Hand-over after the visit to the toy distributor.

They need a radio-controlled toy quadcopter that looks like a flying saucer, with coloured lights seen from all round. Children from eight up will fly it in living rooms. It will bump into walls, furniture and hands, and its blades must not meet them from the side. It should hold its height when the sticks are let go, turn away from a hand or wall on any of its four sides, and do a 360 degree flip on command.

What we agreed:

- 200,000 a year.
- It fits a box insert 185 mm square and 75 mm high.
- Flying mass is 50 g, and a charge gives 8 minutes of hovering.
- The supply is 3.7 V. Plan for about 14 W in a hover.
- It flies on after a 10 cm drop on to a hard floor, landing on one corner.
- It works with their 2.4 GHz handset at 30 m.
- The battery comes off by hand, without tools, and is charged by their USB lead. The lead has the charger in its plug and ends in a keyed BT2.0 plug: two 1 mm pins at 2.0 mm pitch, rated 9 A. A child must not be able to get at the cell.
- EN 71-1 and EN 62115 apply.
- The price aim is 7 US dollars ex works, without the handset.

On our side, remember that we are a toy moulder. The tool room will not build a mould with more than four side pulls, and the hand assembly line runs one screw size per product.

**Design reasoning**

**Fifty grams, and what really has to be lifted**

Mass decides nearly everything, so I add it up first. Foam saucer 13.3 g, frame and belly 7.4, four motors 10.6, propellers 0.75, battery pack 16.5, boards 2.1, lights 1.8, sensor head 4.2, screws 0.8. That makes 57 g, not 50. I carry 57 g through every sum.

A hover then takes 57 / 4 = 14 g from each rotor. For a flip I allow half as much again, 21.4 g.

The insert would let the saucer grow to about 180 mm. Foam grows with the area, so that adds some 2.5 g. Rotors 9 % larger would save only about 2 % of the ideal hover power after lifting it. Mass is what I am short of, so I stay at 165 mm.

**A soft saucer round four rotors**

The body could be a thin ABS shell. At 0.9 mm, a 165 mm disc with four 48 mm openings weighs 13.4 g and its rim another 6.8 g. That is 20 g before any duct wall, and it would dent furniture. Pressed foam with a 3 mm wall weighs 13.3 g complete and is its own bumper.

The rotor axes lie 44.5 mm from the centre, so neighbours are 63 mm apart. Each propeller is 44 mm across in a 48 mm bore, which leaves 2 mm at the tips. The blades reach 66.4 mm from the centre and the rim stands at 82.5 mm, so a wall or a hand from the side meets foam first. A foam rib under each web between two ducts carries the rim.

Foam cannot hold motors in line, so a plastic cross frame sits underneath. Separate motor pods and legs would mean more pieces and more screws. I make each leg the motor's cup and mould all four in one piece with the arms. PP fills 0.7 mm walls in our tools where ABS needs 0.9 mm. With its lower density, a PP wall weighs about two thirds as much. It is also less stiff, so I buy stiffness with depth. The arms are channels 4 mm wide and 8.5 mm deep at the root, and they slope down to 3.5 mm under the propellers. Twice the depth makes a side wall eight times as stiff. At 7 mm, by estimate, about 10 N on a leg would bring its propeller to the saucer, and a 10 cm drop may give as much. The other 1.5 mm make the root 1.7 times as stiff and weigh 0.2 g. About two thirds of the bend lies there, so a leg takes 1 / (0.67 / 1.7 + 0.33) = 1.4 times the load, or 14 N. A stiffer arm also lands harder, by the square root of 1.4, which makes 12 N. A keel runs under each outer arm and down the leg, and thin braces from leg to leg keep the open channels from twisting.

**Motors that the price allows**

Brushless motors would last longer, but each needs a three-phase bridge of six transistors. A brushed motor needs one. At 7 dollars that settles it: four coreless motors of 7 x 16 mm, with the propellers pressed straight on to their 0.8 mm shafts. Gears would add four wheels, four pinions and four shafts to the cost.

Ideal hover power is 0.87 W a rotor (0.14 N through a 44 mm disc), or 3.5 W in all. With a quarter of the electrical power reaching the air, the battery gives 14 W.

The winding runs at 55,000 rpm free on 3.7 V, so it gives 3.7 / 5,760 = 0.64 mN m per ampere. Full throttle takes about 1.7 A, or 1.1 mN m, which is the torque I rate the drive for. The controller limits each motor to 2.1 A. That is 1.35 mN m by the same sum, and I count on only 1.2. It treats a motor that stays at the limit as blocked and stops all four. The can's two sintered bushes carry the shaft. Four crush ribs, 0.2 mm tight, are to hold the can against the propeller's pull, and ledges under it take the push when the propeller is pressed on. PP creeps under a warm can, so the ribs' grip has to be tested hot before release.

I estimate 90 g of total thrust on a full cell and 80 g at half charge. Four times 21.4 g is 86 g, so a flip is in doubt even on a fresh cell.

**A pack that a child can change but not open**

The cell is a 550 mAh pouch, 8 x 25 x 37 mm. In its case it measures about 27 x 39 mm, or 46 mm over the rounded corners. That will not go under a dome 40 mm across, so it hangs below the hub, on the centre line.

The case is a PP tray with a lid welded in, so the cell stays shut away. Two latches on the lid are pinched with finger and thumb, which also draw the pack down off its plug. The socket stands midway between them, so the pack is pulled square. A tab on one side lets it in one way round only. The legs keep the latch tips 3 mm off the floor.

Four motors at 2.1 A and 0.3 A for the rest make 8.7 A. The cell can give 20 x 0.55 = 11 A. The connector is rated 9 A, which is close, but full throttle takes only 4 x 1.7 + 0.3 = 7.1 A. The 8.7 A last no longer than the controller needs to stop blocked motors.

**One eye for four sides**

Four separate receivers would see four sides, but one will do if the lamps take turns. Four 3 mm infrared lamps look out through barrels at 90 degrees to each other. A single receiver sits on the axis under a dark knob that passes infrared, whose conical hollow turns level echoes down to the lens. An opaque sleeve round the receiver and black boots behind the lamps keep their light from reaching it directly. Height comes from a barometer under a porous pad on the flight board.

**The light ring**

Twenty-four RGB lamps on a 5 mm strip lie about 21 mm apart in a groove in the rim. A milky film 10 mm high covers them, stuck to the foam above and below.

**Tools and wires**

At 200,000 a year every hard plastic piece that we make is injection moulded. The frame, the dome and the pack's tray and lid leave their moulds in a straight pull. I spend the four side pulls on the sensor carrier, one for each barrel. The saucer's mould needs two half rings for the groove.

Motor leads leave the cans at the bottom, turn up a channel in each leg, run along the arms and drop through a window to the board. The strip's lead runs beside a foam rib to a plug in the hub. The sensor lead is long enough to be plugged in with the head lifted 40 mm, then coils in the hub. A 29 mm wire aerial stands up there too, about a quarter wave at 2.4 GHz.

**Putting it together**

Motors go into the legs and the board under the frame, and the leads are soldered. The lit saucer drops over the arms. The finished sensor head goes into its collar, and two screws from below pull it to the frame and clamp the foam between. Belly foam and belly plate follow on two more screws, then the propellers, with their blades crosswise to the arms so that they pass the inlets. Pips mark the clockwise propellers and their arms. The pack goes in last.

For repair it comes apart in reverse. The two screws of the belly plate open the way to the board and to the head's screws. A new motor has to be soldered.

**Where it stands against the note**

- Box insert: met, at 165.1 mm over the film's lap against 185, and 67.4 mm high against 75.
- Mass: missed, 57 g against 50. A lighter bead foam might take about 10 g off, still to be tested. The saucer has to change to it, which leaves about 2.5 g for grilles; whether they keep within that is to be weighed.
- Hover time: missed. 2.04 Wh at 14 W is 8.7 minutes to empty, and about 7 with a fifth kept in reserve. Lights and boards take 0.3 A, or 1.1 W of the 14, at any mass. At 50 g the motors take 12.9 x (50 / 57)^1.5 = 10.6 W, so it is 11.7 W in all, which gives 8.4 minutes with that reserve. That is without the grilles, which may add 5 % to the motors' power at most if 8 minutes are to be left.
- 3.7 V: met, by a single 3.7 V cell. 14 W in a hover: an estimate, to be tested.
- Flip: missed at half charge, with 80 g of thrust against 86. On a full cell it isn't shown: the estimated 90 g leave 4 % for the grilles. At 50 g it takes 75 g of thrust, under the 80 g available there without the grilles, which may cost 6 % of it at most. If the thrust measured with them falls short of 75 g, the motors have to be stronger.
- Blades guarded from the side: met while the rim keeps its shape, as it stands 82.5 - 66.4 = 16 mm outside their tips. For a bump it stays open until the lower grilles hold the ducts' lips off the blades. They can still be reached from above and below. Each duct needs a grille on both sides that keeps a child's finger off the blades; the thrust it costs is to be tested.
- EN 71-1: I count it as missed until grilles keep a finger off the blades. The rest of it and EN 62115: to be tested.
- Lights all round: met, 24 lamps, one every 15 degrees.
- Height hold, turning away from hands and walls, and 30 m of radio: to be tested.
- Drop of 10 cm on one corner: to be tested. I estimate that about 14 N on a leg brings its propeller to the saucer and that this drop gives about 12 N, which is close.
- Charging lead: met, the pack's socket is a keyed BT2.0 for two 1 mm pins at 2.0 mm, rated 9 A.
- Battery off by hand: met in layout; the latch force, about 4 N each, is to be tested. Cell out of reach: the case is welded, and its strength is to be tested.
- Four side pulls: met, with four in the carrier's mould and two half rings in the saucer's. One screw size: met, nine screws of 1.4 x 5 mm.
- 200,000 a year: not shown. The cavities of each mould and the hours on the assembly line have to be worked out before the moulds are ordered.
- Price: not costed, so the 7 dollars stay open until parts, moulding and assembly are added up, which must come before release. Brushed motors, one receiver and straight-pull moulds serve it.

One more weakness comes with soft foam: a squeeze of about 3 N on the rim, by estimate, brings a duct's lip to the blades. The lighter foam will yield to less, so the lower grilles have to stand on the frame and hold the lips off the blades.

The model below has neither the grilles nor the new foam yet. To do next:

1. Work out the grilles and fit them: the gaps between their bars, how the upper ones come off for a new propeller, and how the lower ones reach up from the frame to the ducts' lips. No release without them.
2. Mould a saucer in the new foam, then weigh, fly and squeeze the aircraft with its grilles on. Release waits for this too.
3. Drop it on each corner, also before release.
4. Test the grip of the motors' ribs hot and add up the price, both before release. Work out the moulds' cavities and the line's hours before the moulds are ordered.

design.py (build123d, millimetres) builds the pieces and their assembly, and ends with product, the parts list, where each made piece names the folder of its shop programs. Its other words: bodies: what moves as one, the first standing still; joins: how the copies of a body hold; joints: a tree, each at 0 in the pose drawn; after: joints that move first; holds_by: the pair that keeps a setting, or hand, or load; lifted: off the floor for this move; stops: copies that meet at the end of a range; followers: pushed along until they touch; cables: drawn only; order: each copy with the way it comes from, and how far; show: about six seconds of the product at work; comes_out: pulls right out; in_place: wound, tied or threaded where it sits; limbs: a latch, tab or flap that bends as part of its piece; yearly: how many are made in a year; spec: the ratings, loads, sizes and flows of such a product; drives: what moves each axis; balances: it walks, flies, swims or balances. Part 1 of 2:

FILE: design.py
"""LED saucer toy quadcopter: a foam saucer on a cross frame, four ducted rotors, a sensor dome and a plug-in battery."""

import math
from functools import cache

from build123d import *


# Walls and draft
ABS_WALL = 0.9
PP_WALL, PP_RIB = 0.7, 0.8
FOAM_WALL = 3.0
DRAFT = 0.6
FOAM_DRAFT = 1.5
FOAM_SQUEEZE = 0.3  # the screws press saucer and belly on to the frame by this
LEAD_IN = 0.6

# Rotors
ROTOR_R = 44.5
ROTOR_ANGLES = {"right": 0, "rear": 90, "left": 180, "front": 270}
CLOCKWISE = ("rear", "front")
MARK_D, MARK_HIGH = 1.2, 0.3  # pips on each clockwise propeller and on its arm

# Saucer; the hollow underside keeps the foam light
SAUCER_R = 82.5
RIM_BOTTOM = 22.5
BAND_TOP = 32.5
RIM_TOP = 36.5
RIM_CHAMFER = 1.0
CROWN = ((66.0, 43.3), (48.0, 46.5))  # radius and height of the top face
WELL_R, WELL_TOP, WELL_FLOOR = 32.5, 47.5, 40.5
COLLAR_R, COLLAR_TOP, COLLAR_EDGE, COLLAR_BORE_R = 23.0, 50.5, 0.5, 18.6
HUB_SIDE, HUB_CORNER, HUB_ARCH = 40.6, 9.0, (13.0, 5.5)  # the hub stands on its corners, under the ribs
DUCT_R, DUCT_BOTTOM, DUCT_SHOULDER = 24.0, 35.0, 38.5
DUCT_THROAT_R, DUCT_THROAT_Z = 18.0, 43.0
MOUTH_LOW = (35.5, 42.8, 21.6, 22.3)  # height, radius of the centre, radial and tangential half axes
MOUTH_HIGH = (49.0, 41.3, 24.2, 31.0)
WEB_RIB = ((23.0, 28.0), (34.0, 28.0), (63.0, 41.5))  # radius and height of the lower edge of the rib between two ducts
NOSE_FACET = ((68.0, 11.0), (79.0, 14.5))  # distance from the axis and half width
NOSE_DEPTH = 0.5
LEAD_NOTCH, LEAD_ASIDE, LEAD_Z = 3.2, 3.6, 29.5  # the strip's lead runs beside a rib

# Light band: the lamps lie sunk in a groove, and the film is stuck to the foam above and below it
FILM, FILM_LAP = 0.1, 6.0  # its ends overlap by so many degrees
LAMP_Z = 27.2
LAMP_COUNT = 24
LAMP_SIZE, LAMP_HIGH, LAMP_GAP = (3.5, 2.8), 0.7, 0.4  # size 2835
STRIP_WIDE, STRIP_THICK, GROOVE_WIDE, GROOVE_FLANK = 5.0, 0.2, 5.3, 0.1
BAND_R = SAUCER_R - FILM
SEAT_R = BAND_R - LAMP_GAP - LAMP_HIGH - STRIP_THICK
STRIP_JOINT, STRIP_GAP = 142.5, 3.0  # degrees
LEAD_ANGLE = 135

# Motor: coreless 7 x 16
MOTOR_D, MOTOR_L, MOTOR_TOP = 7.0, 16.0, 32.0
MOTOR_BOTTOM = MOTOR_TOP - MOTOR_L
SHAFT_D, SHAFT_OUT = 0.8, 5.0
NOSE_D, NOSE_HIGH = 2.5, 0.5
MOTOR_WIRE = 0.7

# Propeller
PROP_LIFT = 0.8  # hub over the can
PROP_HUB_D, PROP_HUB_HIGH, PROP_BORE = 3.0, 5.2, 0.72
PROP_PLANE = 2.0
PROP_PITCH, PROP_ROOT = 25.0, 5.0
BLADE_EDGE, BLADE_THICK, BLADE_BEVEL = 0.3, 0.85, 0.8
BLADE_CAMBER = 0.04  # the underside is hollow by this share of the width
BLADE = ((1.0, 2.0), (4.0, 3.6), (7.0, 5.5), (10.0, 6.7), (13.0, 7.0), (16.0, 6.6), (18.5, 5.8), (20.5, 4.5), (21.9, 2.4))  # radius and width
PROP_MARK_R = 6.0

# Frame; PP fills thinner walls than ABS and keeps it light
DECK_Z = 25.0
DECK_TOP = DECK_Z + PP_WALL
FRAME_TOP = 28.5
DECK_HOLE, DECK_HOLE_CORNER, DECK_TABS = 37.0, 7.5, (42.6, 46.0)  # the belly is pressed up against four tabs
ARM_WIDE, ARM_WALL, ARM_TOP, ARM_ROOT = 4.0, 0.8, 33.5, 20.0  # the arms are deepest out to ARM_ROOT
BRACE_HIGH, TIE_HIGH, TIE_AT = 2.0, 2.6, 16.0
SWITCH_TIE = 1.2  # thickness of the two ribs at the boss beside the switch
LEG_R = 5.4
CHANNEL_REACH, CHANNEL_WIDE = 7.3, 4.2
SLOT_HIGH, SLOT_FOOT, SLOT_HEAD = 8.0, 4.2, 3.2
FIN = ((8.6, 1.2), (10.0, 1.2), (11.2, 2.6))  # height and how far the outer fin stands out
FIN_THICK = 0.7
KEEL = ((10.5, 0.0), (11.5, 1.5), (20.5, 1.5), (22.0, 4.0), (22.5, 11.5))  # height and how far the inner fin stands out
CUP_TOP, CUP_SLOPE = 22.5, (-3.5, 1.0)  # the cup's rim falls from the arm to its outer side between these
RIB_ROOT, LEDGE_R, MOTOR_GRIP, GRIP_LONG = 1.05, 3.1, 0.2, 5.5  # the grip is twice the moulding's tolerance
NUB_D, NUB_HIGH = 1.6, 1.2
BOSS_D, PILOT_D, PILOT_DEEP, SCREW_CLEAR = 2.8, 1.1, 5.0, 1.6
LUG_D = 4.8
WIRE_WINDOW = (11.2, 14.4)  # from and to along the arm

# Screw: pan head tapping screw 1.4 x 5
SCREW_D, SCREW_L, SCREW_HEAD_D, SCREW_HEAD_HIGH = 1.4, 5.0, 2.7, 1.16

# Battery connector: the mating faces are those of BT2.0, two 1 mm pins in a shroud that goes over the socket's nose; two cut corners key it
PLUG_PITCH, PLUG_PIN, PLUG_HOLE, PLUG_TAIL = 2.0, 1.0, 1.1, 0.6
PLUG_BODY, PLUG_KEY, PLUG_PLAY, PLUG_PIN_LONG = (6.2, 4.2, 5.0), 0.8, 0.08, 3.0
SOCKET_NOSE, SOCKET_BASE = (5.0, 3.0, 3.5), (7.6, 4.0, 2.5)

# Battery pack; the cell is an 802535 pouch with its protection board at one end
PACK_Z = 4.5
CELL, CELL_TAPE = (25.0, 37.0, 8.0), 2.0
CELL_WIRE, CELL_LEAD_X = 1.2, 0.75
CELL_PAD, CELL_PAD_RIM, CELL_PAD_CORNER = (21.0, 31.0, 1.5), 3.0, 4.0  # a foam frame holds the cell down by its edges, and its face is free to swell
CELL_PLAY, SWELLING = 0.5, 1.0
TRAY_ROOM = (CELL[0] + 2 * CELL_PLAY, CELL[1] + 2 * CELL_PLAY, CELL[2] + SWELLING)
TRAY_CORNER = 1.3
PACK_W, PACK_L = TRAY_ROOM[0] + 2 * PP_WALL, TRAY_ROOM[1] + 2 * PP_WALL
TRAY_FLOOR = PACK_Z + PP_WALL
TRAY_TOP = TRAY_FLOOR + TRAY_ROOM[2]
LID_THICK = 0.75
PACK_TOP = TRAY_TOP + LID_THICK
PACK_PLAY = 0.25
LIP_DEEP, WELD_BEAD, WELD_DEEP = 0.9, 0.2, 0.5  # shear joint: the bead at the lip's root melts into the tray's wall
LID_RIB = SOCKET_BASE[2] - PACK_PLAY  # the ribs beside the socket end under the rim of the plug's shroud
TUNNEL = (3.2, 2.2)  # width and height of the way for the socket's leads
HOOK_WIDE, HOOK_BARB, HOOK_WINDOW = 2.6, 0.35, 1.2
HOOK_FACE, HOOK_Z = SOCKET_BASE[0] / 2 + 0.05, PACK_TOP + SOCKET_BASE[2] + 0.05
KEY_Y, KEY_WIDE, KEY_OUT = -11.0, 3.0, 1.6  # lets the pack in one way round only
LATCH_WIDE, LATCH_X, LATCH_THICK, LATCH_Z = 10.0, 15.3, 1.1, 3.0
BARB, BARB_WIDE, BARB_RAMP, FINGER_LIP = 0.6, 2.5, 2.0, 0.8

# Flight board
FLIGHT_THICK, FLIGHT_SIDE, FLIGHT_CORNER = 0.8, 28.0, 2.0
FLIGHT_Z = PACK_TOP + SOCKET_BASE[2] + PLUG_BODY[2]
FLIGHT_TOP = FLIGHT_Z + FLIGHT_THICK
CORNER_SCREWS, PLUG_SCREW = ((11.2, -11.2), (-11.2, 11.2)), (0.0, 4.2)  # the third takes the push and pull of the pack
FLIGHT_SCREWS = (*CORNER_SCREWS, PLUG_SCREW)
FAR_SCREW, SWITCH_SCREW = CORNER_SCREWS
DRIVER_R = 1.9
SWITCH_AT, SWITCH_BODY, SWITCH_KNOB, SWITCH_HIGH, SWITCH_TRAVEL = (-16.1, 10.6), (3.2, 4.2, 1.8), 2.2, 2.5, 0.25
SWITCH_EAR = (4.2, 6.8)
MOTOR_PAD_R, MOTOR_PAD_PITCH, WIRE_HOLE = 12.0, 1.8, 0.6
LIGHT_SOCKET_AT, SENSOR_LEAD_AT, SENSOR_LEAD_PITCH = (-7.0, 5.2), (-5.5, 11.0), 1.4
SOCKET_PITCH, SOCKET_DEEP, SOCKET_HIGH, SOCKET_PLUG_HIGH, SOCKET_GRIP = 1.0, 2.9, 4.25, 6.3, 0.04  # JST SH
AERIAL_AT = (4.4, -12.6)
BAROMETER_AT, BAROMETER = (8.8, -7.0), (2.0, 2.5, 1.0)
BARO_PAD, BARO_PAD_CORNER, BARO_PAD_THICK = 5.0, 0.8, 5.0  # open-cell; glued at its rim, so that the vent stays free
SIGNAL_WIRE = 0.5  # AWG 30 in FEP

# Belly
PLATE_Z, PLATE_THICK, PLATE, PLATE_CORNER = 7.5, 1.0, (39.0, 45.0), 10.3
PLATE_TOP = PLATE_Z + PLATE_THICK
BARB_Z = PLATE_TOP + 0.25
BELLY_TOP = DECK_Z + FOAM_SQUEEZE
BELLY = ((PLATE_TOP, 42.0, 48.0, 11.7), (12.5, 46.5, 49.9, 15.0), (BELLY_TOP, 47.1, 50.5, 15.3))  # height, width, length, corner
BELLY_ROOM = ((PLATE_TOP, 36.8, 42.6, 9.0), (10.0, 36.9, 42.7, 9.1), (13.5, 40.5, 43.9, 12.0), (BELLY_TOP, 41.1, 44.5, 12.3))
VENT_Z, VENT_FROM = RIM_BOTTOM, 6.0  # a vent in each upper corner, for the motor drivers' heat
BELLY_SCREWS = ((15.9, 9.0), (-15.9, -9.0))
GUIDE_LEG, PLATE_RIM = 4.0, 2.0
FINGER_WIDE, FINGER_X, FINGER_CORNER = 16.0, 18.3, 1.0  # a well for a fingertip beside each latch
BUTTON_D, BUTTON_COLLAR_D, BUTTON_STEM_D, BUTTON_OUT, BUTTON_PLAY = 2.5, 3.6, 2.0, 3.5, 0.3  # it stands lower than the pack
BUTTON_GUIDE_D, BUTTON_GUIDE_TOP = 4.4, 13.0

# Dome and sensor carrier
DOME_BALL_R, DOME_TOP = 21.3, 66.0
DOME_CENTRE = DOME_TOP - DOME_BALL_R
FLANGE_R, FLANGE_TOP = 20.6, COLLAR_TOP + 0.9
SKIRT_R = (18.3, 17.0)
CARRIER_TOP, CARRIER_BORE_R, SPIGOT_DEEP, GUSSET_DEEP = 55.0, 14.2, 1.2, 6.0
BARREL_Z, BARREL_D, BARREL_FROM, BARREL_ROOT, BARREL_TO, BARREL_MOUTH = 58.0, 5.8, 14.6, 17.5, 19.6, 3.8
BEZEL_D, BEZEL_DEEP = 4.6, 0.3
HOOD_TO, HOOD_PLAY, HOOD_BAND = 18.6, 0.15, (1.4, 0.25)  # length and height of the band at the hood's mouth
POST_R = 12.7
POST_XY = round(POST_R / math.sqrt(2), 1)
CARRIER_POSTS = ((POST_XY, POST_XY), (-POST_XY, -POST_XY))
DOME_SCREWS = ((POST_XY, -POST_XY), (-POST_XY, POST_XY))
DOME_BOSS_D, DOME_PILOT_D, PEG_BOSS_D, PEG_D, PEG_LONG, PEG_HOLE_DEEP = 2.8, 1.1, 2.0, 1.5, 2.0, 7.0
KNOB_D, KNOB_TOP, KNOB_EDGE, KNOB_SEAT_Z = 5.2, 67.4, 0.8, 65.8
KNOB_STEM_D, KNOB_CONE_R, KNOB_BOSS_Z, KNOB_GAP = 3.6, 1.7, 63.6, 0.5
SLEEVE_BORE, SLEEVE_WALL = 10.0, 0.25

# Sensor board
SENSOR_SIDE, SENSOR_CORNER, SENSOR_NOTCH, SENSOR_THICK = 22.0, 2.0, 4.5, 0.6
SENSOR_TOP = CARRIER_TOP - PP_WALL
SENSOR_Z = SENSOR_TOP - SENSOR_THICK
EMITTER_D, EMITTER_FLANGE_D, EMITTER_FLANGE, EMITTER_LONG = 3.0, 3.8, 1.0, 4.2  # T-1 lamp
EMITTER_LEG_R, EMITTER_PITCH, EMITTER_LEG, EMITTER_HOLE = 9.4, 2.54, 0.5, 0.9
BOOT_WALL, BOOT_LONG = 0.25, 2.2
RECEIVER, RECEIVER_LENS, RECEIVER_HIGH, LENS_ASIDE = (4.0, 5.0, 2.6), 3.0, 4.0, 1.0  # IRM-H638T; its lens lies off the body's middle
SENSOR_SOCKET_AT = (0.0, -4.6)
SLACK_R, SLACK_ANGLES, SLACK_Z = 7.5, range(160, 586, 85), (35.0, 41.0)

ON_FLOOR = (Align.CENTER, Align.CENTER, Align.MIN)
HANGING = (Align.CENTER, Align.CENTER, Align.MAX)


def level(z):
    return Plane.XY.offset(z)


def lean(high, angle=DRAFT):
    """How far a drafted wall leans over that height."""
    return high * math.tan(math.radians(angle))


def turned(angle, x, y, z):
    return tuple(Vector(x, y, z).rotate(Axis.Z, angle))


# ---------------------------------------------------------------- saucer


def crown(drop=0.0):
    """Points of the saucer's top face from the rim to the well, lowered by drop."""
    return [(r, z - drop) for r, z in ((SAUCER_R - RIM_CHAMFER, RIM_TOP + RIM_CHAMFER), *CROWN, (WELL_R, WELL_TOP))]


def under_crown(drop):
    """All that lies under the top face and the well's floor, lowered by drop."""
    points = crown(drop)
    with BuildPart() as room:
        with BuildSketch(Plane.XZ):
            with BuildLine():
                Spline(*points)
                Polyline(points[-1], (WELL_R, WELL_FLOOR - drop), (0, WELL_FLOOR - drop), (0, 0), (points[0][0], 0), points[0])
            make_face()
        revolve(axis=Axis.Z)
    return room.part


@cache
def duct_mouth():
    """The flared inlet of one duct; the collar stands in it."""
    high = COLLAR_TOP - COLLAR_EDGE - DUCT_BOTTOM
    with BuildPart() as mouth:
        for z, centre, radial, tangential in (MOUTH_LOW, MOUTH_HIGH):
            with BuildSketch(level(z)):
                with Locations((centre, 0)):
                    Ellipse(tangential, radial, rotation=90)
        loft()
        with Locations((0, 0, DUCT_BOTTOM)):
            Cone(COLLAR_R + lean(high, FOAM_DRAFT), COLLAR_R, high, align=ON_FLOOR, mode=Mode.SUBTRACT)
    return mouth.part


def duct_bore():
    """The bore in which a propeller runs; it closes in toward the inlet, 4 mm above the blades' tips."""
    with BuildPart() as bore:
        with BuildSketch(Plane.XZ):
            Polygon((0, DUCT_BOTTOM - 1), (DUCT_R + lean(DUCT_SHOULDER - DUCT_BOTTOM + 1, FOAM_DRAFT), DUCT_BOTTOM - 1), (DUCT_R, DUCT_SHOULDER), (DUCT_THROAT_R, DUCT_THROAT_Z), (0, DUCT_THROAT_Z), align=None)
        revolve(axis=Axis.Z)
    return bore.part


def duct_wall():
    with BuildPart() as wall:
        with BuildSketch(level(DUCT_BOTTOM)):
            with Locations((ROTOR_R, 0)):
                Circle(DUCT_R + FOAM_WALL)
        extrude(amount=WELL_TOP - DUCT_BOTTOM, taper=-FOAM_DRAFT)
        for z, centre, radial, tangential in (MOUTH_LOW, MOUTH_HIGH):
            with BuildSketch(level(z)):
                with Locations((centre, 0)):
                    Ellipse(tangential + 1.15 * FOAM_WALL, radial + FOAM_WALL, rotation=90)
        loft()
        add(under_crown(FOAM_WALL / 2), mode=Mode.INTERSECT)
    return wall.part


def web_rib():
    """The rib on +X under the web between two ducts; the four of them carry the rim."""
    (inner, foot), (outer, _) = WEB_RIB[0], WEB_RIB[-1]
    with BuildPart() as rib:
        with BuildSketch(level(foot)):
            with Locations((inner, 0)):
                Rectangle(outer - inner, FOAM_WALL, align=(Align.MIN, Align.CENTER))
        extrude(amount=WELL_TOP - foot, taper=-DRAFT)
        with BuildSketch(Plane.XZ):
            Polygon(*WEB_RIB, (outer, WELL_TOP), (inner, WELL_TOP), align=None)
        extrude(amount=FOAM_WALL, both=True, mode=Mode.INTERSECT)
        add(under_crown(FOAM_WALL / 2), mode=Mode.INTERSECT)
    return rib.part


def nose_facet(deep):
    """The trapezoid that marks the front, down to that depth under the top face."""
    with BuildPart() as facet:
        with BuildSketch(level(BAND_TOP)):
            Polygon(*[(-half, -y) for y, half in NOSE_FACET], *[(half, -y) for y, half in NOSE_FACET[::-1]], align=None)
        extrude(amount=WELL_TOP - BAND_TOP)
        add(under_crown(deep), mode=Mode.SUBTRACT)
    return facet.part


@cache
def make_saucer():
    top = crown()
    under = [(r, z - FOAM_WALL * slant) for (r, z), slant in zip(top, (1.1, 1.04, 1.01, 1))]  # an even wall, square to the crown
    rim_inside = SEAT_R - FOAM_WALL - 0.1
    collar_foot = COLLAR_R + lean(COLLAR_TOP - COLLAR_EDGE - WELL_FLOOR, FOAM_DRAFT)
    floor_under, hub_foot = WELL_FLOOR - FOAM_WALL, DECK_TOP - FOAM_SQUEEZE
    hub_bore = HUB_SIDE / 2 - FOAM_WALL - 0.2
    groove_low, groove_high, flank = LAMP_Z - GROOVE_WIDE / 2, LAMP_Z + GROOVE_WIDE / 2, GROOVE_FLANK
    with BuildPart() as saucer:
        # Shell: rim with the strip's groove, crown, well and collar
        with BuildSketch(Plane.XZ):
            with BuildLine():
                Spline(*top)
                skin = Spline(*under, mode=Mode.PRIVATE)
                skin = skin.trim(skin.param_at_point(skin.intersect(Plane.YZ.offset(rim_inside))[0]), skin.param_at_point(skin.intersect(Plane.YZ.offset(WELL_R + FOAM_WALL))[0]))
                add(skin)
                Polyline(top[-1], (WELL_R - 0.2, WELL_FLOOR), (collar_foot, WELL_FLOOR), (COLLAR_R, COLLAR_TOP - COLLAR_EDGE), (COLLAR_R - COLLAR_EDGE, COLLAR_TOP), (COLLAR_BORE_R, COLLAR_TOP),
                         (COLLAR_BORE_R - 0.15, WELL_FLOOR - 1), (hub_bore, floor_under), (WELL_R + FOAM_WALL - 0.2, floor_under), skin @ 1)
                Polyline(skin @ 0, (rim_inside + 0.13, RIM_BOTTOM + RIM_CHAMFER), (rim_inside + RIM_CHAMFER, RIM_BOTTOM), (BAND_R, RIM_BOTTOM), (BAND_R, groove_low - flank), (SEAT_R, groove_low), (SEAT_R, groove_high),
                         (BAND_R, groove_high + flank), (BAND_R, BAND_TOP), (SAUCER_R, BAND_TOP), (SAUCER_R - 0.1, RIM_TOP), top[0])
            make_face()
        revolve(axis=Axis.Z)
        # Hub that stands on the frame
        with BuildSketch(level(hub_foot)):
            RectangleRounded(HUB_SIDE, HUB_SIDE, HUB_CORNER)
        extrude(amount=floor_under - hub_foot, taper=-DRAFT)
        # Ducts; those at the sides and the rear are like the front one
        with PolarLocations(0, 4):
            add(duct_wall())
        with PolarLocations(0, 4, 45):
            add(web_rib())
        add(nose_facet(1.1 * FOAM_WALL + NOSE_DEPTH))  # the wall keeps its thickness under the facet
        with BuildSketch(level(hub_foot)):
            RectangleRounded(HUB_SIDE - 2 * FOAM_WALL, HUB_SIDE - 2 * FOAM_WALL, HUB_CORNER - FOAM_WALL)
        extrude(amount=floor_under - hub_foot, taper=DRAFT, mode=Mode.SUBTRACT)
        with BuildSketch(Plane.XZ):
            Polygon((0, floor_under), (hub_bore, floor_under), (COLLAR_BORE_R - 0.15, WELL_FLOOR - 1), (COLLAR_BORE_R, COLLAR_TOP), (0, COLLAR_TOP), align=None)
        revolve(axis=Axis.Z, mode=Mode.SUBTRACT)
        with PolarLocations(ROTOR_R, 4):
            add(duct_bore(), mode=Mode.SUBTRACT)
        with PolarLocations(0, 4):
            add(duct_mouth(), mode=Mode.SUBTRACT)
        add(nose_facet(NOSE_DEPTH), mode=Mode.SUBTRACT)
        # Notches that key the hub to the arms, and the way of the strip's lead
        for wide, high in (HUB_ARCH, (ARM_WIDE + 0.4, ARM_TOP + 0.2 - hub_foot)):
            with BuildSketch(level(hub_foot)):
                with PolarLocations(HUB_SIDE / 2, 4):
                    Rectangle(4 * FOAM_WALL, wide)
            extrude(amount=high, taper=DRAFT, mode=Mode.SUBTRACT)
        with BuildSketch(level(RIM_BOTTOM)):
            with PolarLocations(HUB_SIDE / 2 + FOAM_WALL, 1, LEAD_ANGLE), Locations((0, LEAD_ASIDE)):
                Rectangle(4 * FOAM_WALL, LEAD_NOTCH)
        extrude(amount=LEAD_Z + LEAD_NOTCH / 2 - RIM_BOTTOM, taper=FOAM_DRAFT, mode=Mode.SUBTRACT)
        with BuildSketch(level(RIM_BOTTOM)):
            with PolarLocations(SEAT_R, 1, STRIP_JOINT):
                Rectangle(4 * FOAM_WALL, LEAD_NOTCH)
        extrude(amount=groove_high - flank - RIM_BOTTOM, taper=FOAM_DRAFT, mode=Mode.SUBTRACT)
    return saucer.part


def make_light_strip():
    with BuildPart() as strip:
        with BuildSketch(Plane.XZ.rotated((0, 0, STRIP_JOINT + STRIP_GAP / 2))):
            with Locations((SEAT_R + STRIP_THICK / 2, LAMP_Z)):
                Rectangle(STRIP_THICK, STRIP_WIDE)
        revolve(axis=Axis.Z, revolution_arc=360 - STRIP_GAP)
    return strip.part


def make_lamp():
    """One addressable lamp of the strip, shining along +X."""
    with BuildPart() as lamp:
        Box(LAMP_HIGH, *LAMP_SIZE, align=(Align.MIN, Align.CENTER, Align.CENTER))
        fillet(lamp.edges().filter_by(Axis.X), 0.8)
    return lamp.part


def make_diffuser():
    with BuildPart() as band:
        for radius, start, arc in ((BAND_R, 0, 360), (SAUCER_R, STRIP_JOINT - FILM_LAP / 2, FILM_LAP)):
            with BuildSketch(Plane.XZ.rotated((0, 0, start))):
                with Locations((radius, RIM_BOTTOM)):
                    Rectangle(FILM, BAND_TOP - RIM_BOTTOM, align=Align.MIN)
            revolve(axis=Axis.Z, revolution_arc=arc)
    return band.part


# ---------------------------------------------------------------- frame


def leg_outline(inset):
    """Motor cup with its wire channel, at the foot."""
    with BuildSketch() as outline:
        Circle(LEG_R - inset)
        Rectangle(CHANNEL_REACH - inset, CHANNEL_WIDE - 2 * inset, align=(Align.MAX, Align.CENTER))
    return outline.sketch


@cache
def leg_bore(bottom=PP_WALL):
    with BuildPart() as bore:
        extrude(leg_outline(PP_WALL), amount=FRAME_TOP, taper=-DRAFT)
        split(bisect_by=level(bottom))
    return bore.part


def leg_slots():
    with BuildPart() as slots:
        for angle in (-90, 0, 90):
            with BuildSketch(Plane.YZ.rotated((0, 0, angle))):
                with BuildLine():
                    spring = SLOT_HIGH - SLOT_HEAD / 2
                    Polyline((-SLOT_HEAD / 2, spring), (-SLOT_FOOT / 2, 0), (SLOT_FOOT / 2, 0), (SLOT_HEAD / 2, spring))
                    ThreePointArc((SLOT_HEAD / 2, spring), (0, SLOT_HIGH), (-SLOT_HEAD / 2, spring))
                make_face()
            extrude(amount=LEG_R + 1)
        extrude(leg_outline(PP_WALL), amount=FRAME_TOP, taper=-DRAFT, mode=Mode.SUBTRACT)
    return slots.part


def motor_ribs():
    """Four ribs grip the can, which stands on ledges on two of them."""
    seat_r = (MOTOR_D - MOTOR_GRIP) / 2
    with BuildPart() as ribs:
        with BuildSketch(level(PP_WALL / 2)):
            with PolarLocations(LEDGE_R - 0.15, 4, 45):
                Rectangle(LEG_R - LEDGE_R + 0.1, RIB_ROOT, align=(Align.MIN, Align.CENTER))
        extrude(amount=FRAME_TOP - PP_WALL / 2, taper=0.5)
        with BuildSketch(Plane.XZ):
            Polygon((0, MOTOR_BOTTOM), (seat_r, MOTOR_BOTTOM), (seat_r, MOTOR_BOTTOM + GRIP_LONG), (seat_r + 0.2, CUP_TOP), (seat_r + 0.25, FRAME_TOP), (0, FRAME_TOP), align=None)
        revolve(axis=Axis.Z, mode=Mode.SUBTRACT)
        with BuildSketch(level(MOTOR_BOTTOM)):
            Circle(seat_r)
            Rectangle(MOTOR_D, 2 * RIB_ROOT, rotation=45, mode=Mode.INTERSECT)
        extrude(amount=PP_WALL / 2 - MOTOR_BOTTOM, taper=0.5, mode=Mode.SUBTRACT)
    return ribs.part


def leg_fin():
    """The stepped fin on a leg's outer side."""
    with BuildPart() as fin:
        with BuildSketch(level(FIN[0][0])):
            Rectangle(LEG_R + FIN[-1][1], FIN_THICK, align=(Align.MIN, Align.CENTER))
        extrude(amount=DECK_TOP - FIN[0][0], taper=-DRAFT)
        with BuildSketch(Plane.XZ):
            Polygon(*[(LEG_R + out, z) for z, out in FIN], (2 * LEG_R, FIN[-1][0]), (2 * LEG_R, FIN[0][0]), align=None)
        extrude(amount=FIN_THICK, both=True, mode=Mode.SUBTRACT)
    return fin.part


def leg_keel():
    """The fin on a leg's inner side, which runs on under the arm and stiffens it."""
    with BuildPart() as keel:
        with BuildSketch(level(KEEL[0][0])):
            with Locations((-CHANNEL_REACH + PP_WALL / 2, 0)):
                Rectangle(KEEL[-1][1] + PP_WALL / 2, FIN_THICK, align=(Align.MAX, Align.CENTER))
        extrude(amount=DECK_Z - KEEL[0][0], taper=-DRAFT)
        with BuildSketch(Plane.XZ):
            Polygon(*[(-CHANNEL_REACH - out, z) for z, out in KEEL], (-ROTOR_R, KEEL[-1][0]), (-ROTOR_R, KEEL[0][0]), align=None)
        extrude(amount=FIN_THICK, both=True, mode=Mode.SUBTRACT)
    return keel.part


def cup_relief():
    """What is cut from the top of a leg, on its outer side."""
    with BuildPart() as relief:
        with BuildSketch(Plane.XZ):
            Polygon((CUP_SLOPE[0], FRAME_TOP), (CUP_SLOPE[1], CUP_TOP), (ROTOR_R, CUP_TOP), (ROTOR_R, FRAME_TOP), align=None)
        extrude(amount=2 * LEG_R, both=True)
    return relief.part


def leg():
    """One leg about its motor's axis; +X points outward."""
    with BuildPart() as cup:
        extrude(leg_outline(0), amount=DECK_TOP, taper=-DRAFT)
        extrude(cup.faces().sort_by(Axis.Z)[-1], amount=FRAME_TOP - DECK_TOP)
        add(leg_fin())
        add(leg_keel())
        add(leg_bore(), mode=Mode.SUBTRACT)
        add(leg_slots(), mode=Mode.SUBTRACT)
        add(motor_ribs())
        add(cup_relief(), mode=Mode.SUBTRACT)
        with Locations((0, 0, PP_WALL)):
            Cone(NUB_D / 2, NUB_D / 2 - 0.2, NUB_HIGH, align=ON_FLOOR)
    return cup.part


def tie_pair(x, y, wall):
    """Ends of the two ribs from the boss at x, y to the arms beside it; they end that far from the arms' middles."""
    return [((x, y), (math.copysign(TIE_AT, x), math.copysign(wall, y))), ((x, y), (math.copysign(wall, x), math.copysign(TIE_AT, y)))]


def ties():
    """Ends of the thin ribs that tie bosses and seats to the arms beside them."""
    ends, wall = [], (ARM_WIDE - ARM_WALL) / 2
    for x, y in (*CARRIER_POSTS, FAR_SCREW):
        ends += tie_pair(x, y, wall)
    return ends + [((x, y), (x, math.copysign(wall, y))) for x, y in BELLY_SCREWS]


def arms():
    """Two channels along X that carry the motor leads: deep at the root, where a landing bends them most."""
    end = ROTOR_R - CHANNEL_REACH + 0.3
    with BuildPart() as pair:
        with BuildSketch(level(DECK_TOP)):
            Rectangle(2 * end, ARM_WIDE)
        extrude(amount=ARM_TOP - DECK_TOP, taper=DRAFT)
        with BuildSketch(level(DECK_TOP)):
            Rectangle(2 * end, ARM_WIDE)
        extrude(amount=-PP_WALL)
        with BuildSketch(level(DECK_TOP)):
            Rectangle(2 * ROTOR_R, ARM_WIDE - 2 * ARM_WALL)
        extrude(amount=ARM_TOP - DECK_TOP, taper=-DRAFT, mode=Mode.SUBTRACT)
        with BuildSketch(Plane.XZ):
            Polygon((-end, DECK_Z), (end, DECK_Z), (end, FRAME_TOP), (end - 1, FRAME_TOP), (ARM_ROOT, ARM_TOP), (-ARM_ROOT, ARM_TOP), (1 - end, FRAME_TOP), (-end, FRAME_TOP), align=None)
        extrude(amount=ARM_WIDE, both=True, mode=Mode.INTERSECT)
    return pair.part


@cache
def make_frame():
    channel = ARM_WIDE - 2 * ARM_WALL
    with BuildPart() as frame:
        # Deck between the saucer's hub and the belly
        with BuildSketch(level(DECK_Z)):
            RectangleRounded(HUB_SIDE, HUB_SIDE, HUB_CORNER)
            RectangleRounded(DECK_TABS[0], 2 * VENT_FROM, 0.5)
            RectangleRounded(2 * VENT_FROM, DECK_TABS[1], 0.5)
            RectangleRounded(DECK_HOLE, DECK_HOLE, DECK_HOLE_CORNER, mode=Mode.SUBTRACT)
            with Locations(*BELLY_SCREWS):
                Circle(LUG_D / 2 + 0.3)
        extrude(amount=PP_WALL)
        # The arms cross at the centre with their walls unbroken; ribs tie the bosses to them
        with PolarLocations(0, 2, 0, 180):
            add(arms())
        with BuildSketch(level(DECK_Z)):
            for start, end in ties():
                SlotCenterPoint((Vector(start) + Vector(end)) / 2, end, PP_WALL)
        extrude(amount=TIE_HIGH)
        # The boss beside the switch takes the push on the button: its ribs are thicker, and as high as the boss
        with BuildSketch(level(DECK_Z)):
            for start, end in tie_pair(*SWITCH_SCREW, ARM_WIDE / 2):
                SlotCenterPoint((Vector(start) + Vector(end)) / 2, end, SWITCH_TIE)
        extrude(amount=FRAME_TOP - DECK_Z)
        with BuildSketch(level(DECK_Z)):
            with Locations(*FLIGHT_SCREWS):
                Circle(BOSS_D / 2 + lean(DECK_Z - FLIGHT_TOP))
            with Locations(*CARRIER_POSTS):
                Circle(LUG_D / 2)
        extrude(amount=FRAME_TOP - DECK_Z)
        # Braces from leg to leg, without which the open arms would twist
        with BuildSketch(level(DECK_Z)):
            with PolarLocations(ROTOR_R / math.sqrt(2), 4, 45):
                Rectangle(PP_WALL, ROTOR_R * math.sqrt(2) - 2 * LEG_R)
        extrude(amount=BRACE_HIGH)
        with PolarLocations(ROTOR_R, 4):
            add(leg())
        # Ways for the motor leads out of the legs and down to the board
        with BuildSketch(level(DECK_TOP)):
            with PolarLocations(ROTOR_R - CHANNEL_REACH, 4):
                Rectangle(channel, channel)
        extrude(amount=FRAME_TOP - DECK_TOP, taper=-DRAFT, mode=Mode.SUBTRACT)
        with BuildSketch(level(DECK_Z)):
            with PolarLocations(sum(WIRE_WINDOW) / 2, 4):
                Rectangle(WIRE_WINDOW[1] - WIRE_WINDOW[0], channel)
        extrude(amount=PP_WALL, mode=Mode.SUBTRACT)
        # Bosses for the flight board and the belly plate
        for places, foot, deep in ((FLIGHT_SCREWS, FLIGHT_TOP, FRAME_TOP - FLIGHT_TOP), (BELLY_SCREWS, PLATE_TOP, PILOT_DEEP)):
            with Locations(*[(x, y, foot) for x, y in places]):
                Cone(BOSS_D / 2, BOSS_D / 2 + lean(DECK_Z - foot), DECK_Z - foot, align=ON_FLOOR)
                Cone(PILOT_D / 2 + 0.05, PILOT_D / 2 - 0.05, deep, align=ON_FLOOR, mode=Mode.SUBTRACT)
        # Seats of the carrier's posts
        with Locations(*[(x, y, DECK_TOP) for x, y in CARRIER_POSTS]):
            Cone(BOSS_D / 2 + 0.1, BOSS_D / 2 + 0.3, FRAME_TOP - DECK_TOP, align=ON_FLOOR, mode=Mode.SUBTRACT)
            Cylinder(SCREW_CLEAR / 2, PP_WALL, align=HANGING, mode=Mode.SUBTRACT)
        # Two pips under each arm that takes a clockwise propeller
        with Locations(*[turned(ROTOR_ANGLES[name], ROTOR_R - CHANNEL_REACH - 4 * MARK_D, side * MARK_D, DECK_Z) for name in CLOCKWISE for side in (1, -1)]):
            Cylinder(MARK_D / 2, MARK_HIGH, align=HANGING)
    return frame.part


# ---------------------------------------------------------------- rotors


def make_motor_can():
    with BuildPart() as can:
        Cylinder(MOTOR_D / 2, MOTOR_L, align=HANGING)
        fillet(can.edges().group_by(Axis.Z)[-1], 0.4)
        Cylinder(NOSE_D / 2, NOSE_HIGH, align=ON_FLOOR)
        with Locations((0, 0, -MOTOR_L)):
            Cylinder(MOTOR_D / 2 - 0.5, 0.4, align=ON_FLOOR, mode=Mode.SUBTRACT)  # the brush cap lies inside the rolled rim
        with PolarLocations(MOTOR_D * 0.3, 3, 90):
            Hole(0.35, 0.6)
        with Locations((0, 0, NOSE_HIGH)):
            Cylinder(SHAFT_D / 2 + 0.03, MOTOR_L - 1.5, align=HANGING, mode=Mode.SUBTRACT)
    return can.part


def make_motor_shaft():
    with BuildPart() as shaft:
        with Locations((0, 0, SHAFT_OUT)):
            Cylinder(SHAFT_D / 2, SHAFT_OUT + MOTOR_L - 3, align=HANGING)
        chamfer(shaft.edges().group_by(Axis.Z)[-1], 0.1)
    return shaft.part


def blade_height(x, y, hand):
    """Height of the blade's chord: a screw surface that eases toward the root."""
    return PROP_PLANE + hand * y * PROP_PITCH / (2 * math.pi) / math.hypot(x, PROP_ROOT)


def blade(hand):
    """A cambered blade of even thickness, its back bevelled toward both edges."""
    with BuildPart() as one:
        for x, wide in BLADE:
            aft, fore = (-wide / 2, blade_height(x, -wide / 2, hand)), (wide / 2, blade_height(x, wide / 2, hand))
            with BuildSketch(Plane.YZ.offset(x)):
                with BuildLine():
                    under = ThreePointArc(aft, (0, PROP_PLANE + BLADE_CAMBER * wide), fore)
                    back = ThreePointArc(*[under @ share + (0, BLADE_THICK) for share in (1 - BLADE_BEVEL / wide, 0.5, BLADE_BEVEL / wide)])
                    Polyline(under @ 1, under @ 1 + (0, BLADE_EDGE), back @ 0)
                    Polyline(back @ 1, under @ 0 + (0, BLADE_EDGE), under @ 0)
                make_face()
        loft()
    return one.part


@cache
def propeller(hand):
    """Two blades, 44 mm across; hand 1 lifts when it turns anticlockwise from above."""
    with BuildPart() as prop:
        Cylinder(PROP_HUB_D / 2, PROP_HUB_HIGH, align=ON_FLOOR)
        fillet(prop.edges().group_by(Axis.Z)[-1], 0.8)
        with PolarLocations(0, 2):
            add(blade(hand))
        if hand < 0:
            with PolarLocations(PROP_MARK_R, 2), Locations((0, 0, PROP_PLANE + BLADE_THICK)):
                Cylinder(MARK_D / 2, 2 * MARK_HIGH, align=ON_FLOOR)
        # The shaft crushes the six flats of the bore, so that the hub itself is hardly stretched
        with BuildSketch():
            RegularPolygon(PROP_BORE / 2, 6, major_radius=False)
        extrude(amount=SHAFT_OUT - PROP_LIFT, mode=Mode.SUBTRACT)
        Cone(PROP_BORE / 2 + 0.3, PROP_BORE / 2 - 0.05, 0.35, align=ON_FLOOR, mode=Mode.SUBTRACT)
    return prop.part


def make_propeller_a():
    return propeller(-1)


def make_propeller_b():
    return propeller(1)


# ---------------------------------------------------------------- belly


def finger_wells():
    """Room for a fingertip beside each latch."""
    with BuildPart() as wells:
        with BuildSketch(level(PLATE_Z)):
            with PolarLocations(FINGER_X + FINGER_WIDE / 2, 2):
                RectangleRounded(FINGER_WIDE, FINGER_WIDE, FINGER_CORNER)
        extrude(amount=PLATE_THICK + PLATE_RIM)
    return wells.part


def belly_body(rows):
    with BuildPart() as body:
        for z, wide, long, corner in rows:
            with BuildSketch(level(z)):
                RectangleRounded(wide, long, corner)
        loft(ruled=True)
    return body.part


def belly_vents():
    with BuildPart() as vents:
        with BuildSketch(level(VENT_Z)):
            with PolarLocations(0, 4), Locations((VENT_FROM, VENT_FROM)):
                Rectangle(BELLY[-1][2] / 2, BELLY[-1][2] / 2, align=Align.MIN)
        extrude(amount=BELLY_TOP - VENT_Z, taper=-FOAM_DRAFT)
    return vents.part


@cache
def make_belly():
    with BuildPart() as belly:
        add(belly_body(BELLY))
        add(belly_body(BELLY_ROOM), mode=Mode.SUBTRACT)
        add(finger_wells(), mode=Mode.SUBTRACT)
        add(belly_vents(), mode=Mode.SUBTRACT)
    return belly.part


BAY = (PACK_W + 2 * PACK_PLAY + 0.2, PACK_L + 2 * PACK_PLAY + 0.2, TRAY_CORNER + PP_WALL + PACK_PLAY)  # width, length, corner
LATCH_NOTCH = (2 * (LATCH_X + LATCH_THICK + 0.1), LATCH_WIDE + 1.0, 0.4)


@cache
def pack_bay():
    """The room in which the pack slides."""
    with BuildPart() as bay:
        with BuildSketch(level(PLATE_Z)):
            RectangleRounded(*BAY)
        extrude(amount=PACK_TOP - PLATE_Z, taper=DRAFT)
    return bay.part


@cache
def make_belly_plate():
    wide, long, corner = BAY[0] + 2 * PP_WALL, BAY[1] + 2 * PP_WALL, BAY[2] + PP_WALL
    guide_high = PACK_TOP + ABS_WALL - PLATE_TOP
    _, room_wide, room_long, room_corner = BELLY_ROOM[0]
    with BuildPart() as plate:
        # Corner guides that end in stops for the pack
        with BuildSketch(level(PLATE_TOP)):
            RectangleRounded(wide, long, corner)
        extrude(amount=guide_high, taper=DRAFT)
        for size in ((wide - 2 * GUIDE_LEG, long + 2), (wide + 2, long - 2 * GUIDE_LEG)):
            with BuildSketch(level(PLATE_TOP)):
                Rectangle(*size)
            extrude(amount=guide_high, taper=-2, mode=Mode.SUBTRACT)
        with BuildSketch(level(PLATE_TOP)):
            RectangleRounded(*PLATE, PLATE_CORNER)
        extrude(amount=-PLATE_THICK)
        chamfer(plate.edges().group_by(Axis.Z)[0], LEAD_IN)
        add(finger_wells(), mode=Mode.SUBTRACT)
        # Rim that stiffens the plate and locates belly and bosses
        with BuildSketch(level(PLATE_TOP)):
            for inset, mode in ((0.2, Mode.ADD), (0.2 + PP_RIB, Mode.SUBTRACT)):
                RectangleRounded(room_wide - 2 * inset, room_long - 2 * inset, room_corner - inset, mode=mode)
        extrude(amount=PLATE_RIM)
        # Screw holes and the button's guide
        with Locations(*[(x, y, PLATE_TOP) for x, y in BELLY_SCREWS]):
            Cylinder(SCREW_CLEAR / 2, PLATE_THICK, align=HANGING, mode=Mode.SUBTRACT)
        with Locations((*SWITCH_AT, PLATE_TOP)):
            Cone(BUTTON_GUIDE_D / 2, BUTTON_GUIDE_D / 2 - 0.05, BUTTON_GUIDE_TOP - PLATE_TOP, align=ON_FLOOR)
        with Locations((*SWITCH_AT, PLATE_Z)):
            Cone(BUTTON_D / 2 + 0.18, BUTTON_D / 2 + 0.12, BUTTON_GUIDE_TOP - PLATE_Z, align=ON_FLOOR, mode=Mode.SUBTRACT)
        add(pack_bay(), mode=Mode.SUBTRACT)
        # The pack's latches catch on the edges of two notches, and its key passes a third
        with BuildSketch(level(PLATE_Z)):
            RectangleRounded(*LATCH_NOTCH)
            with Locations((PACK_W / 2, KEY_Y)):
                RectangleRounded(2 * (KEY_OUT + LEAD_IN), KEY_WIDE + 4 * LEAD_IN, 0.4)
        extrude(amount=PLATE_THICK, mode=Mode.SUBTRACT)
        # Lead-in round the bay's mouth
        for size in (BAY, LATCH_NOTCH):
            for z, grow in ((PLATE_Z, LEAD_IN), (PLATE_Z + LEAD_IN + 0.1, -0.1)):
                with BuildSketch(level(z)):
                    RectangleRounded(size[0] + 2 * grow, size[1] + 2 * grow, size[2] + grow)
            loft(mode=Mode.SUBTRACT)
    return plate.part


@cache
def make_button():
    """Power button."""
    foot, collar, tip = PLATE_Z - BUTTON_OUT, BUTTON_GUIDE_TOP, FLIGHT_Z - SWITCH_HIGH - BUTTON_PLAY
    with BuildPart() as button:
        with BuildSketch(Plane.XZ):
            Polygon((0, foot), (BUTTON_D / 2 - 0.35, foot), (BUTTON_D / 2 - 0.05, foot + 0.3), (BUTTON_D / 2, collar), (BUTTON_COLLAR_D / 2, collar), (BUTTON_COLLAR_D / 2, collar + ABS_WALL),
                    (BUTTON_STEM_D / 2, collar + ABS_WALL), (BUTTON_STEM_D / 2 - 0.05, tip), (0, tip), align=None)
        revolve(axis=Axis.Z)
    return button.part


# ---------------------------------------------------------------- battery pack


@cache
def tray_room():
    with BuildPart() as room:
        with BuildSketch(level(TRAY_FLOOR)):
            RectangleRounded(*TRAY_ROOM[:2], TRAY_CORNER)
        extrude(amount=TRAY_ROOM[2], taper=-DRAFT)
        fillet(room.edges().group_by(Axis.Z)[0], PP_WALL / 3)
    return room.part


@cache
def make_pack_tray():
    with BuildPart() as tray:
        with BuildSketch(level(PACK_Z)):
            RectangleRounded(PACK_W, PACK_L, TRAY_CORNER + PP_WALL)
        extrude(amount=TRAY_TOP - PACK_Z, taper=-DRAFT)
        fillet(tray.edges().group_by(Axis.Z)[0], PP_WALL + PP_WALL / 3)
        add(tray_room(), mode=Mode.SUBTRACT)
    return tray.part


def latch():
    """The latch on +X: a barb at each edge, and a lip in the middle for the fingertip that pinches it and draws the pack."""
    outer, root, top = LATCH_X + LATCH_THICK, PACK_W / 2 - 2, TRAY_TOP + LATCH_THICK
    up, down = lean(top - BARB_Z), lean(BARB_Z - LATCH_Z)
    with BuildPart() as arm:
        with BuildSketch(Plane.XZ):
            Polygon((root, TRAY_TOP), (LATCH_X - 0.4, TRAY_TOP), (LATCH_X - 0.1, TRAY_TOP - 0.3), (LATCH_X + 0.05, LATCH_Z), (outer - down, LATCH_Z), (outer, BARB_Z), (outer - up, top - LEAD_IN),
                    (outer - up - LEAD_IN, top), (root, top), align=None)
        extrude(amount=LATCH_WIDE / 2, both=True)
        for side in (1, -1):
            with BuildSketch(Plane.XZ.offset(side * (LATCH_WIDE - BARB_WIDE) / 2)):
                Polygon((outer - 0.2, BARB_Z), (outer + BARB, BARB_Z), (outer + BARB, BARB_Z + 0.4), (outer - 0.2, BARB_Z + 0.4 + BARB_RAMP), align=None)
            extrude(amount=BARB_WIDE / 2, both=True)
        with BuildSketch(Plane.XZ):
            Polygon((outer - 0.2, LATCH_Z), (outer + FINGER_LIP, LATCH_Z), (outer + FINGER_LIP, LATCH_Z + FINGER_LIP), (outer + down, LATCH_Z + FINGER_LIP + 0.3), (outer, BARB_Z), (outer - 0.2, BARB_Z), align=None)
        extrude(amount=LATCH_WIDE / 2 - BARB_WIDE, both=True)
        with BuildSketch(Plane.YZ):
            half, tip = LATCH_WIDE / 2, LATCH_WIDE / 2 - lean(TRAY_TOP - LATCH_Z)
            Polygon((-tip, LATCH_Z), (tip, LATCH_Z), (half, TRAY_TOP), (half, top), (-half, top), (-half, TRAY_TOP), align=None)
        extrude(amount=PACK_W, mode=Mode.INTERSECT)
    return arm.part


def socket_hook():
    """The hook on +X that snaps over the socket's base."""
    tip = HOOK_FACE - HOOK_BARB - 0.05
    with BuildPart() as hook:
        with BuildSketch(Plane.XZ):
            Polygon((HOOK_FACE, PACK_TOP), (HOOK_FACE + PP_WALL + 0.1, PACK_TOP), (HOOK_FACE + PP_WALL, HOOK_Z + 1.2), (HOOK_FACE + 0.2, HOOK_Z + 1.2), (tip, HOOK_Z + 0.3), (tip, HOOK_Z), (HOOK_FACE, HOOK_Z), align=None)
        extrude(amount=HOOK_WIDE / 2, both=True)
    return hook.part


def lead_tunnel(wall):
    """The ridge of the lid that takes the cell's leads to the socket; with no wall, the room in it."""
    start, end = SOCKET_BASE[1] / 2 + 0.1, TRAY_ROOM[1] / 2 - PP_WALL + wall
    with BuildPart() as tunnel:
        with BuildSketch(level(TRAY_TOP)):
            with Locations((0, start)):
                Rectangle(TUNNEL[0] + 2 * wall, end - start, align=(Align.CENTER, Align.MIN))
        extrude(amount=TUNNEL[1] + wall)
    return tunnel.part


@cache
def make_pack_lid(bead=0.0):
    """The socket stands in the middle, on the line between the latches, so that the pack is pushed and drawn square. bead: the weld's, before it melts."""
    grow = 2 * lean(TRAY_TOP - PACK_Z)
    mouth = [size + 2 * lean(TRAY_ROOM[2] - LIP_DEEP) for size in TRAY_ROOM[:2]]
    with BuildPart() as lid:
        with BuildSketch(level(TRAY_TOP)):
            RectangleRounded(PACK_W + grow, PACK_L + grow, TRAY_CORNER + PP_WALL)
        extrude(amount=LID_THICK)
        chamfer(lid.edges().group_by(Axis.Z)[-1], LEAD_IN - 0.1)
        # Lip that is welded into the tray
        for deep, more in ((LIP_DEEP, -0.05), (WELD_DEEP, bead)):
            with BuildSketch(level(TRAY_TOP)):
                RectangleRounded(mouth[0] + 2 * more, mouth[1] + 2 * more, TRAY_CORNER + 0.1 + more)
                RectangleRounded(TRAY_ROOM[0] - 2 * PP_WALL, TRAY_ROOM[1] - 2 * PP_WALL, TRAY_CORNER - PP_WALL, mode=Mode.SUBTRACT)
            extrude(amount=-deep)
        # Two ribs take the plug's push to the tray's walls and keep it off the cell
        for side in (1, -1):
            with BuildSketch(Plane.XZ.offset(side * (SOCKET_BASE[1] / 2 + 0.1 + PP_RIB / 2))):
                Polygon((0.5 - LATCH_X, PACK_TOP), (LATCH_X - 0.5, PACK_TOP), (LATCH_X - 0.5, PACK_TOP + 1), (SOCKET_BASE[0] / 2, PACK_TOP + LID_RIB), (-SOCKET_BASE[0] / 2, PACK_TOP + LID_RIB), (0.5 - LATCH_X, PACK_TOP + 1), align=None)
            extrude(amount=PP_RIB / 2, both=True)
        add(lead_tunnel(PP_RIB))
        add(lead_tunnel(0), mode=Mode.SUBTRACT)
        with PolarLocations(0, 2):
            add(latch())
            add(socket_hook())
        # The socket's base closes the windows that form the hooks
        with BuildSketch(level(TRAY_TOP)):
            with PolarLocations(HOOK_FACE - HOOK_WINDOW / 2, 2):
                Rectangle(HOOK_WINDOW, HOOK_WIDE)
        extrude(amount=LID_THICK, mode=Mode.SUBTRACT)
        # Key
        with BuildSketch(level(TRAY_TOP)):
            with Locations((PACK_W / 2, KEY_Y)):
                RectangleRounded(2 * KEY_OUT, KEY_WIDE, 0.4)
        extrude(amount=LID_THICK)
    return lid.part


def make_cell():
    """Pouch cell with its protection board under tape at +Y."""
    with BuildPart() as cell:
        with Locations((0, -CELL_TAPE / 2, 0)):
            Box(CELL[0], CELL[1] - CELL_TAPE, CELL[2], align=ON_FLOOR)
        fillet(cell.edges().filter_by(Axis.Y), 2.0)
        with Locations((0, (CELL[1] - CELL_TAPE) / 2, CELL[2] / 2)):
            Box(CELL[0] - 3, CELL_TAPE, CELL[2] - 1.5)
    return cell.part


@cache
def make_cell_pad():
    with BuildPart() as pad:
        with BuildSketch():
            for inset, mode in ((0, Mode.ADD), (CELL_PAD_RIM, Mode.SUBTRACT)):
                RectangleRounded(CELL_PAD[0] - 2 * inset, CELL_PAD[1] - 2 * inset, CELL_PAD_CORNER - inset, mode=mode)
        extrude(amount=CELL_PAD[2])
    return pad.part


def keyed(wide, deep):
    """The connector's outline, with two corners cut."""
    with BuildSketch() as outline:
        Rectangle(wide, deep)
        chamfer(outline.vertices().group_by(Axis.Y)[-1], PLUG_KEY)
    return outline.sketch


def make_pack_socket():
    """Its nose stands free, for the aircraft's plug and for that of the USB charging lead."""
    with BuildPart() as socket:
        Box(*SOCKET_BASE, align=ON_FLOOR)
        extrude(level(SOCKET_BASE[2]) * keyed(*SOCKET_NOSE[:2]), amount=SOCKET_NOSE[2])
        chamfer(socket.edges().group_by(Axis.Z)[-1], 0.2)
        with Locations((0, 0, SOCKET_BASE[2] + SOCKET_NOSE[2])), GridLocations(PLUG_PITCH, 0, 2, 1):
            Cylinder(PLUG_PIN / 2 + 0.03, SOCKET_NOSE[2], align=HANGING, mode=Mode.SUBTRACT)
            Cone(PLUG_PIN / 2, PLUG_PIN / 2 + 0.3, 0.4, align=HANGING, mode=Mode.SUBTRACT)
    return socket.part


# ---------------------------------------------------------------- flight board


def motor_pads(angle):
    """Plus and minus pad of the motor on that arm."""
    return [turned(angle, MOTOR_PAD_R, side * MOTOR_PAD_PITCH / 2, 0)[:2] for side in (1, -1)]

def sensor_lead_pads():
    return [(SENSOR_LEAD_AT[0] + (k - 1.5) * SENSOR_LEAD_PITCH, SENSOR_LEAD_AT[1]) for k in range(4)]


def flight_outline():
    with BuildSketch() as outline:
        RectangleRounded(FLIGHT_SIDE, FLIGHT_SIDE, FLIGHT_CORNER)
        with Locations((-FLIGHT_SIDE / 2, FLIGHT_SIDE / 2)):
            RectangleRounded(2 * SWITCH_EAR[0], SWITCH_EAR[1], 1, align=(Align.CENTER, Align.MAX))
        fillet(outline.vertices().sort_by_distance((-FLIGHT_SIDE / 2, FLIGHT_SIDE / 2 - SWITCH_EAR[1], 0))[0], 0.5)
        # Two corners are cut away for the screwdriver that reaches the carrier's posts
        with PolarLocations(0, 2), Locations((POST_XY - DRIVER_R, POST_XY - DRIVER_R)):
            RectangleRounded(FLIGHT_SIDE, FLIGHT_SIDE, DRIVER_R, align=Align.MIN, mode=Mode.SUBTRACT)
    return outline.sketch


@cache
def make_flight_board():
    with BuildPart() as board:
        extrude(flight_outline(), amount=FLIGHT_THICK)
        with Locations(*FLIGHT_SCREWS):
            Hole(SCREW_CLEAR / 2)
        with GridLocations(PLUG_PITCH, 0, 2, 1):
            Hole(PLUG_HOLE / 2)
        with Locations(AERIAL_AT, *sensor_lead_pads(), *[pad for angle in ROTOR_ANGLES.values() for pad in motor_pads(angle)]):
            Hole(WIRE_HOLE / 2)
    return board.part


def make_battery_plug():
    """Hangs under the middle of the board, whose underside is z = 0."""
    mouth = [size + 2 * PLUG_PLAY for size in SOCKET_NOSE[:2]]
    floor = SOCKET_NOSE[2] + 0.1 - PLUG_BODY[2]
    with BuildPart() as plug:
        extrude(keyed(*PLUG_BODY[:2]), amount=-PLUG_BODY[2])
        extrude(level(floor) * keyed(*mouth), amount=-PLUG_BODY[2], mode=Mode.SUBTRACT)
        chamfer(plug.faces().sort_by(Axis.Z)[0].inner_wires()[0].edges(), 0.3)
        with Locations((0, 0, floor - PLUG_PIN_LONG)), GridLocations(PLUG_PITCH, 0, 2, 1):
            Cylinder(PLUG_PIN / 2, PLUG_PIN_LONG - floor + FLIGHT_THICK + PLUG_TAIL, align=ON_FLOOR)
    return plug.part


def make_switch_body():
    with BuildPart() as body:
        Box(*SWITCH_BODY, align=HANGING)
        with Locations((0, 0, -0.8)):
            Cylinder(SWITCH_KNOB / 2 + 0.05, SWITCH_BODY[2], align=HANGING, mode=Mode.SUBTRACT)
    return body.part


def make_switch_plunger():
    with BuildPart() as plunger:
        with Locations((0, 0, -SWITCH_HIGH)):
            Cylinder(SWITCH_KNOB / 2, SWITCH_HIGH - 0.8 - SWITCH_TRAVEL, align=ON_FLOOR)
    return plunger.part


def lead_socket(ways):
    """JST SH top-entry socket."""
    with BuildPart() as socket:
        Box(ways * SOCKET_PITCH + 2, SOCKET_DEEP, SOCKET_HIGH, align=ON_FLOOR)
        with Locations((0, 0, 1.3)):
            Box(ways * SOCKET_PITCH + 0.7, SOCKET_DEEP - 0.9, SOCKET_HIGH, align=ON_FLOOR, mode=Mode.SUBTRACT)
    return socket.part


def lead_plug(ways):
    """JST SH crimp housing, standing in its socket."""
    with BuildPart() as plug:
        with Locations((0, 0, 1.3)):
            Box(ways * SOCKET_PITCH + 0.7 + SOCKET_GRIP, SOCKET_DEEP - 0.9 + SOCKET_GRIP, SOCKET_HIGH - 1.3, align=ON_FLOOR)
        with Locations((0, 0, SOCKET_HIGH)):
            Box(ways * SOCKET_PITCH + 2, SOCKET_DEEP - 0.1, SOCKET_PLUG_HIGH - SOCKET_HIGH, align=ON_FLOOR)
    return plug.part


def make_light_socket():
    return lead_socket(3)


def make_light_plug():
    return lead_plug(3)


def make_sensor_socket():
    return lead_socket(4)


def make_sensor_plug():
    return lead_plug(4)


def make_barometer():
    with BuildPart() as sensor:
        Box(*BAROMETER, align=ON_FLOOR)
        with Locations((0.5, 0.7, BAROMETER[2])):
            Hole(0.15, 0.3)
    return sensor.part


@cache
def make_barometer_pad():
    with BuildPart() as pad:
        with BuildSketch():
            RectangleRounded(BARO_PAD, BARO_PAD, BARO_PAD_CORNER)
        extrude(amount=BARO_PAD_THICK)
    return pad.part


# ---------------------------------------------------------------- dome


def ball_r(z, radius=DOME_BALL_R):
    """Radius of the dome's ball at that height."""
    return math.sqrt(radius**2 - (z - DOME_CENTRE) ** 2)


def ball_z(r, radius=DOME_BALL_R):
    return DOME_CENTRE + math.sqrt(radius**2 - r**2)


def dome_ball(radius):
    with BuildPart() as ball:
        with BuildSketch(Plane.XZ):
            with BuildLine():
                foot, top = (ball_r(FLANGE_TOP, radius), FLANGE_TOP), (0, DOME_CENTRE + radius)
                Polyline(top, (0, FLANGE_TOP), foot)
                ThreePointArc(foot, (POST_R, ball_z(POST_R, radius)), top)
            make_face()
        revolve(axis=Axis.Z, revolution_arc=360)
    return ball.part


def arch(wide, start, end):
    """An arch round a barrel's axis on +X, its sides reaching down to the carrier's flange."""
    foot = wide / 2 + lean(BARREL_Z - FLANGE_TOP, 1)
    with BuildPart() as body:
        with BuildSketch(Plane.YZ.offset(start)):
            with BuildLine():
                Polyline((-wide / 2, BARREL_Z), (-foot, FLANGE_TOP), (foot, FLANGE_TOP), (wide / 2, BARREL_Z))
                ThreePointArc((wide / 2, BARREL_Z), (0, BARREL_Z + wide / 2), (-wide / 2, BARREL_Z))
            make_face()
        extrude(amount=end - start)
    return body.part


@cache
def dome_room():
    """The inside of the dome, with the notches in which the barrels stand."""
    with BuildPart() as room:
        add(dome_ball(DOME_BALL_R - ABS_WALL))
        with PolarLocations(0, 4):
            add(arch(BARREL_D + 2 * HOOD_PLAY, BARREL_FROM - 5, FLANGE_R + 1))
    return room.part


def dome_bosses():
    with BuildPart() as bosses:
        for places, d in ((DOME_SCREWS, DOME_BOSS_D), (CARRIER_POSTS, PEG_BOSS_D)):
            with Locations(*[(x, y, CARRIER_TOP) for x, y in places]):
                Cone(d / 2, d / 2 + 0.15, DOME_TOP - CARRIER_TOP, align=ON_FLOOR)
        add(dome_ball(DOME_BALL_R - ABS_WALL / 2), mode=Mode.INTERSECT)
        with Locations(*[(x, y, CARRIER_TOP) for x, y in DOME_SCREWS]):
            Cylinder(DOME_PILOT_D / 2, PILOT_DEEP, align=ON_FLOOR, mode=Mode.SUBTRACT)
        with Locations(*[(x, y, CARRIER_TOP - PEG_LONG) for x, y in CARRIER_POSTS]):
            Cone(PEG_D / 2 - 0.15, PEG_D / 2 - 0.05, PEG_LONG, align=ON_FLOOR)
    return bosses.part
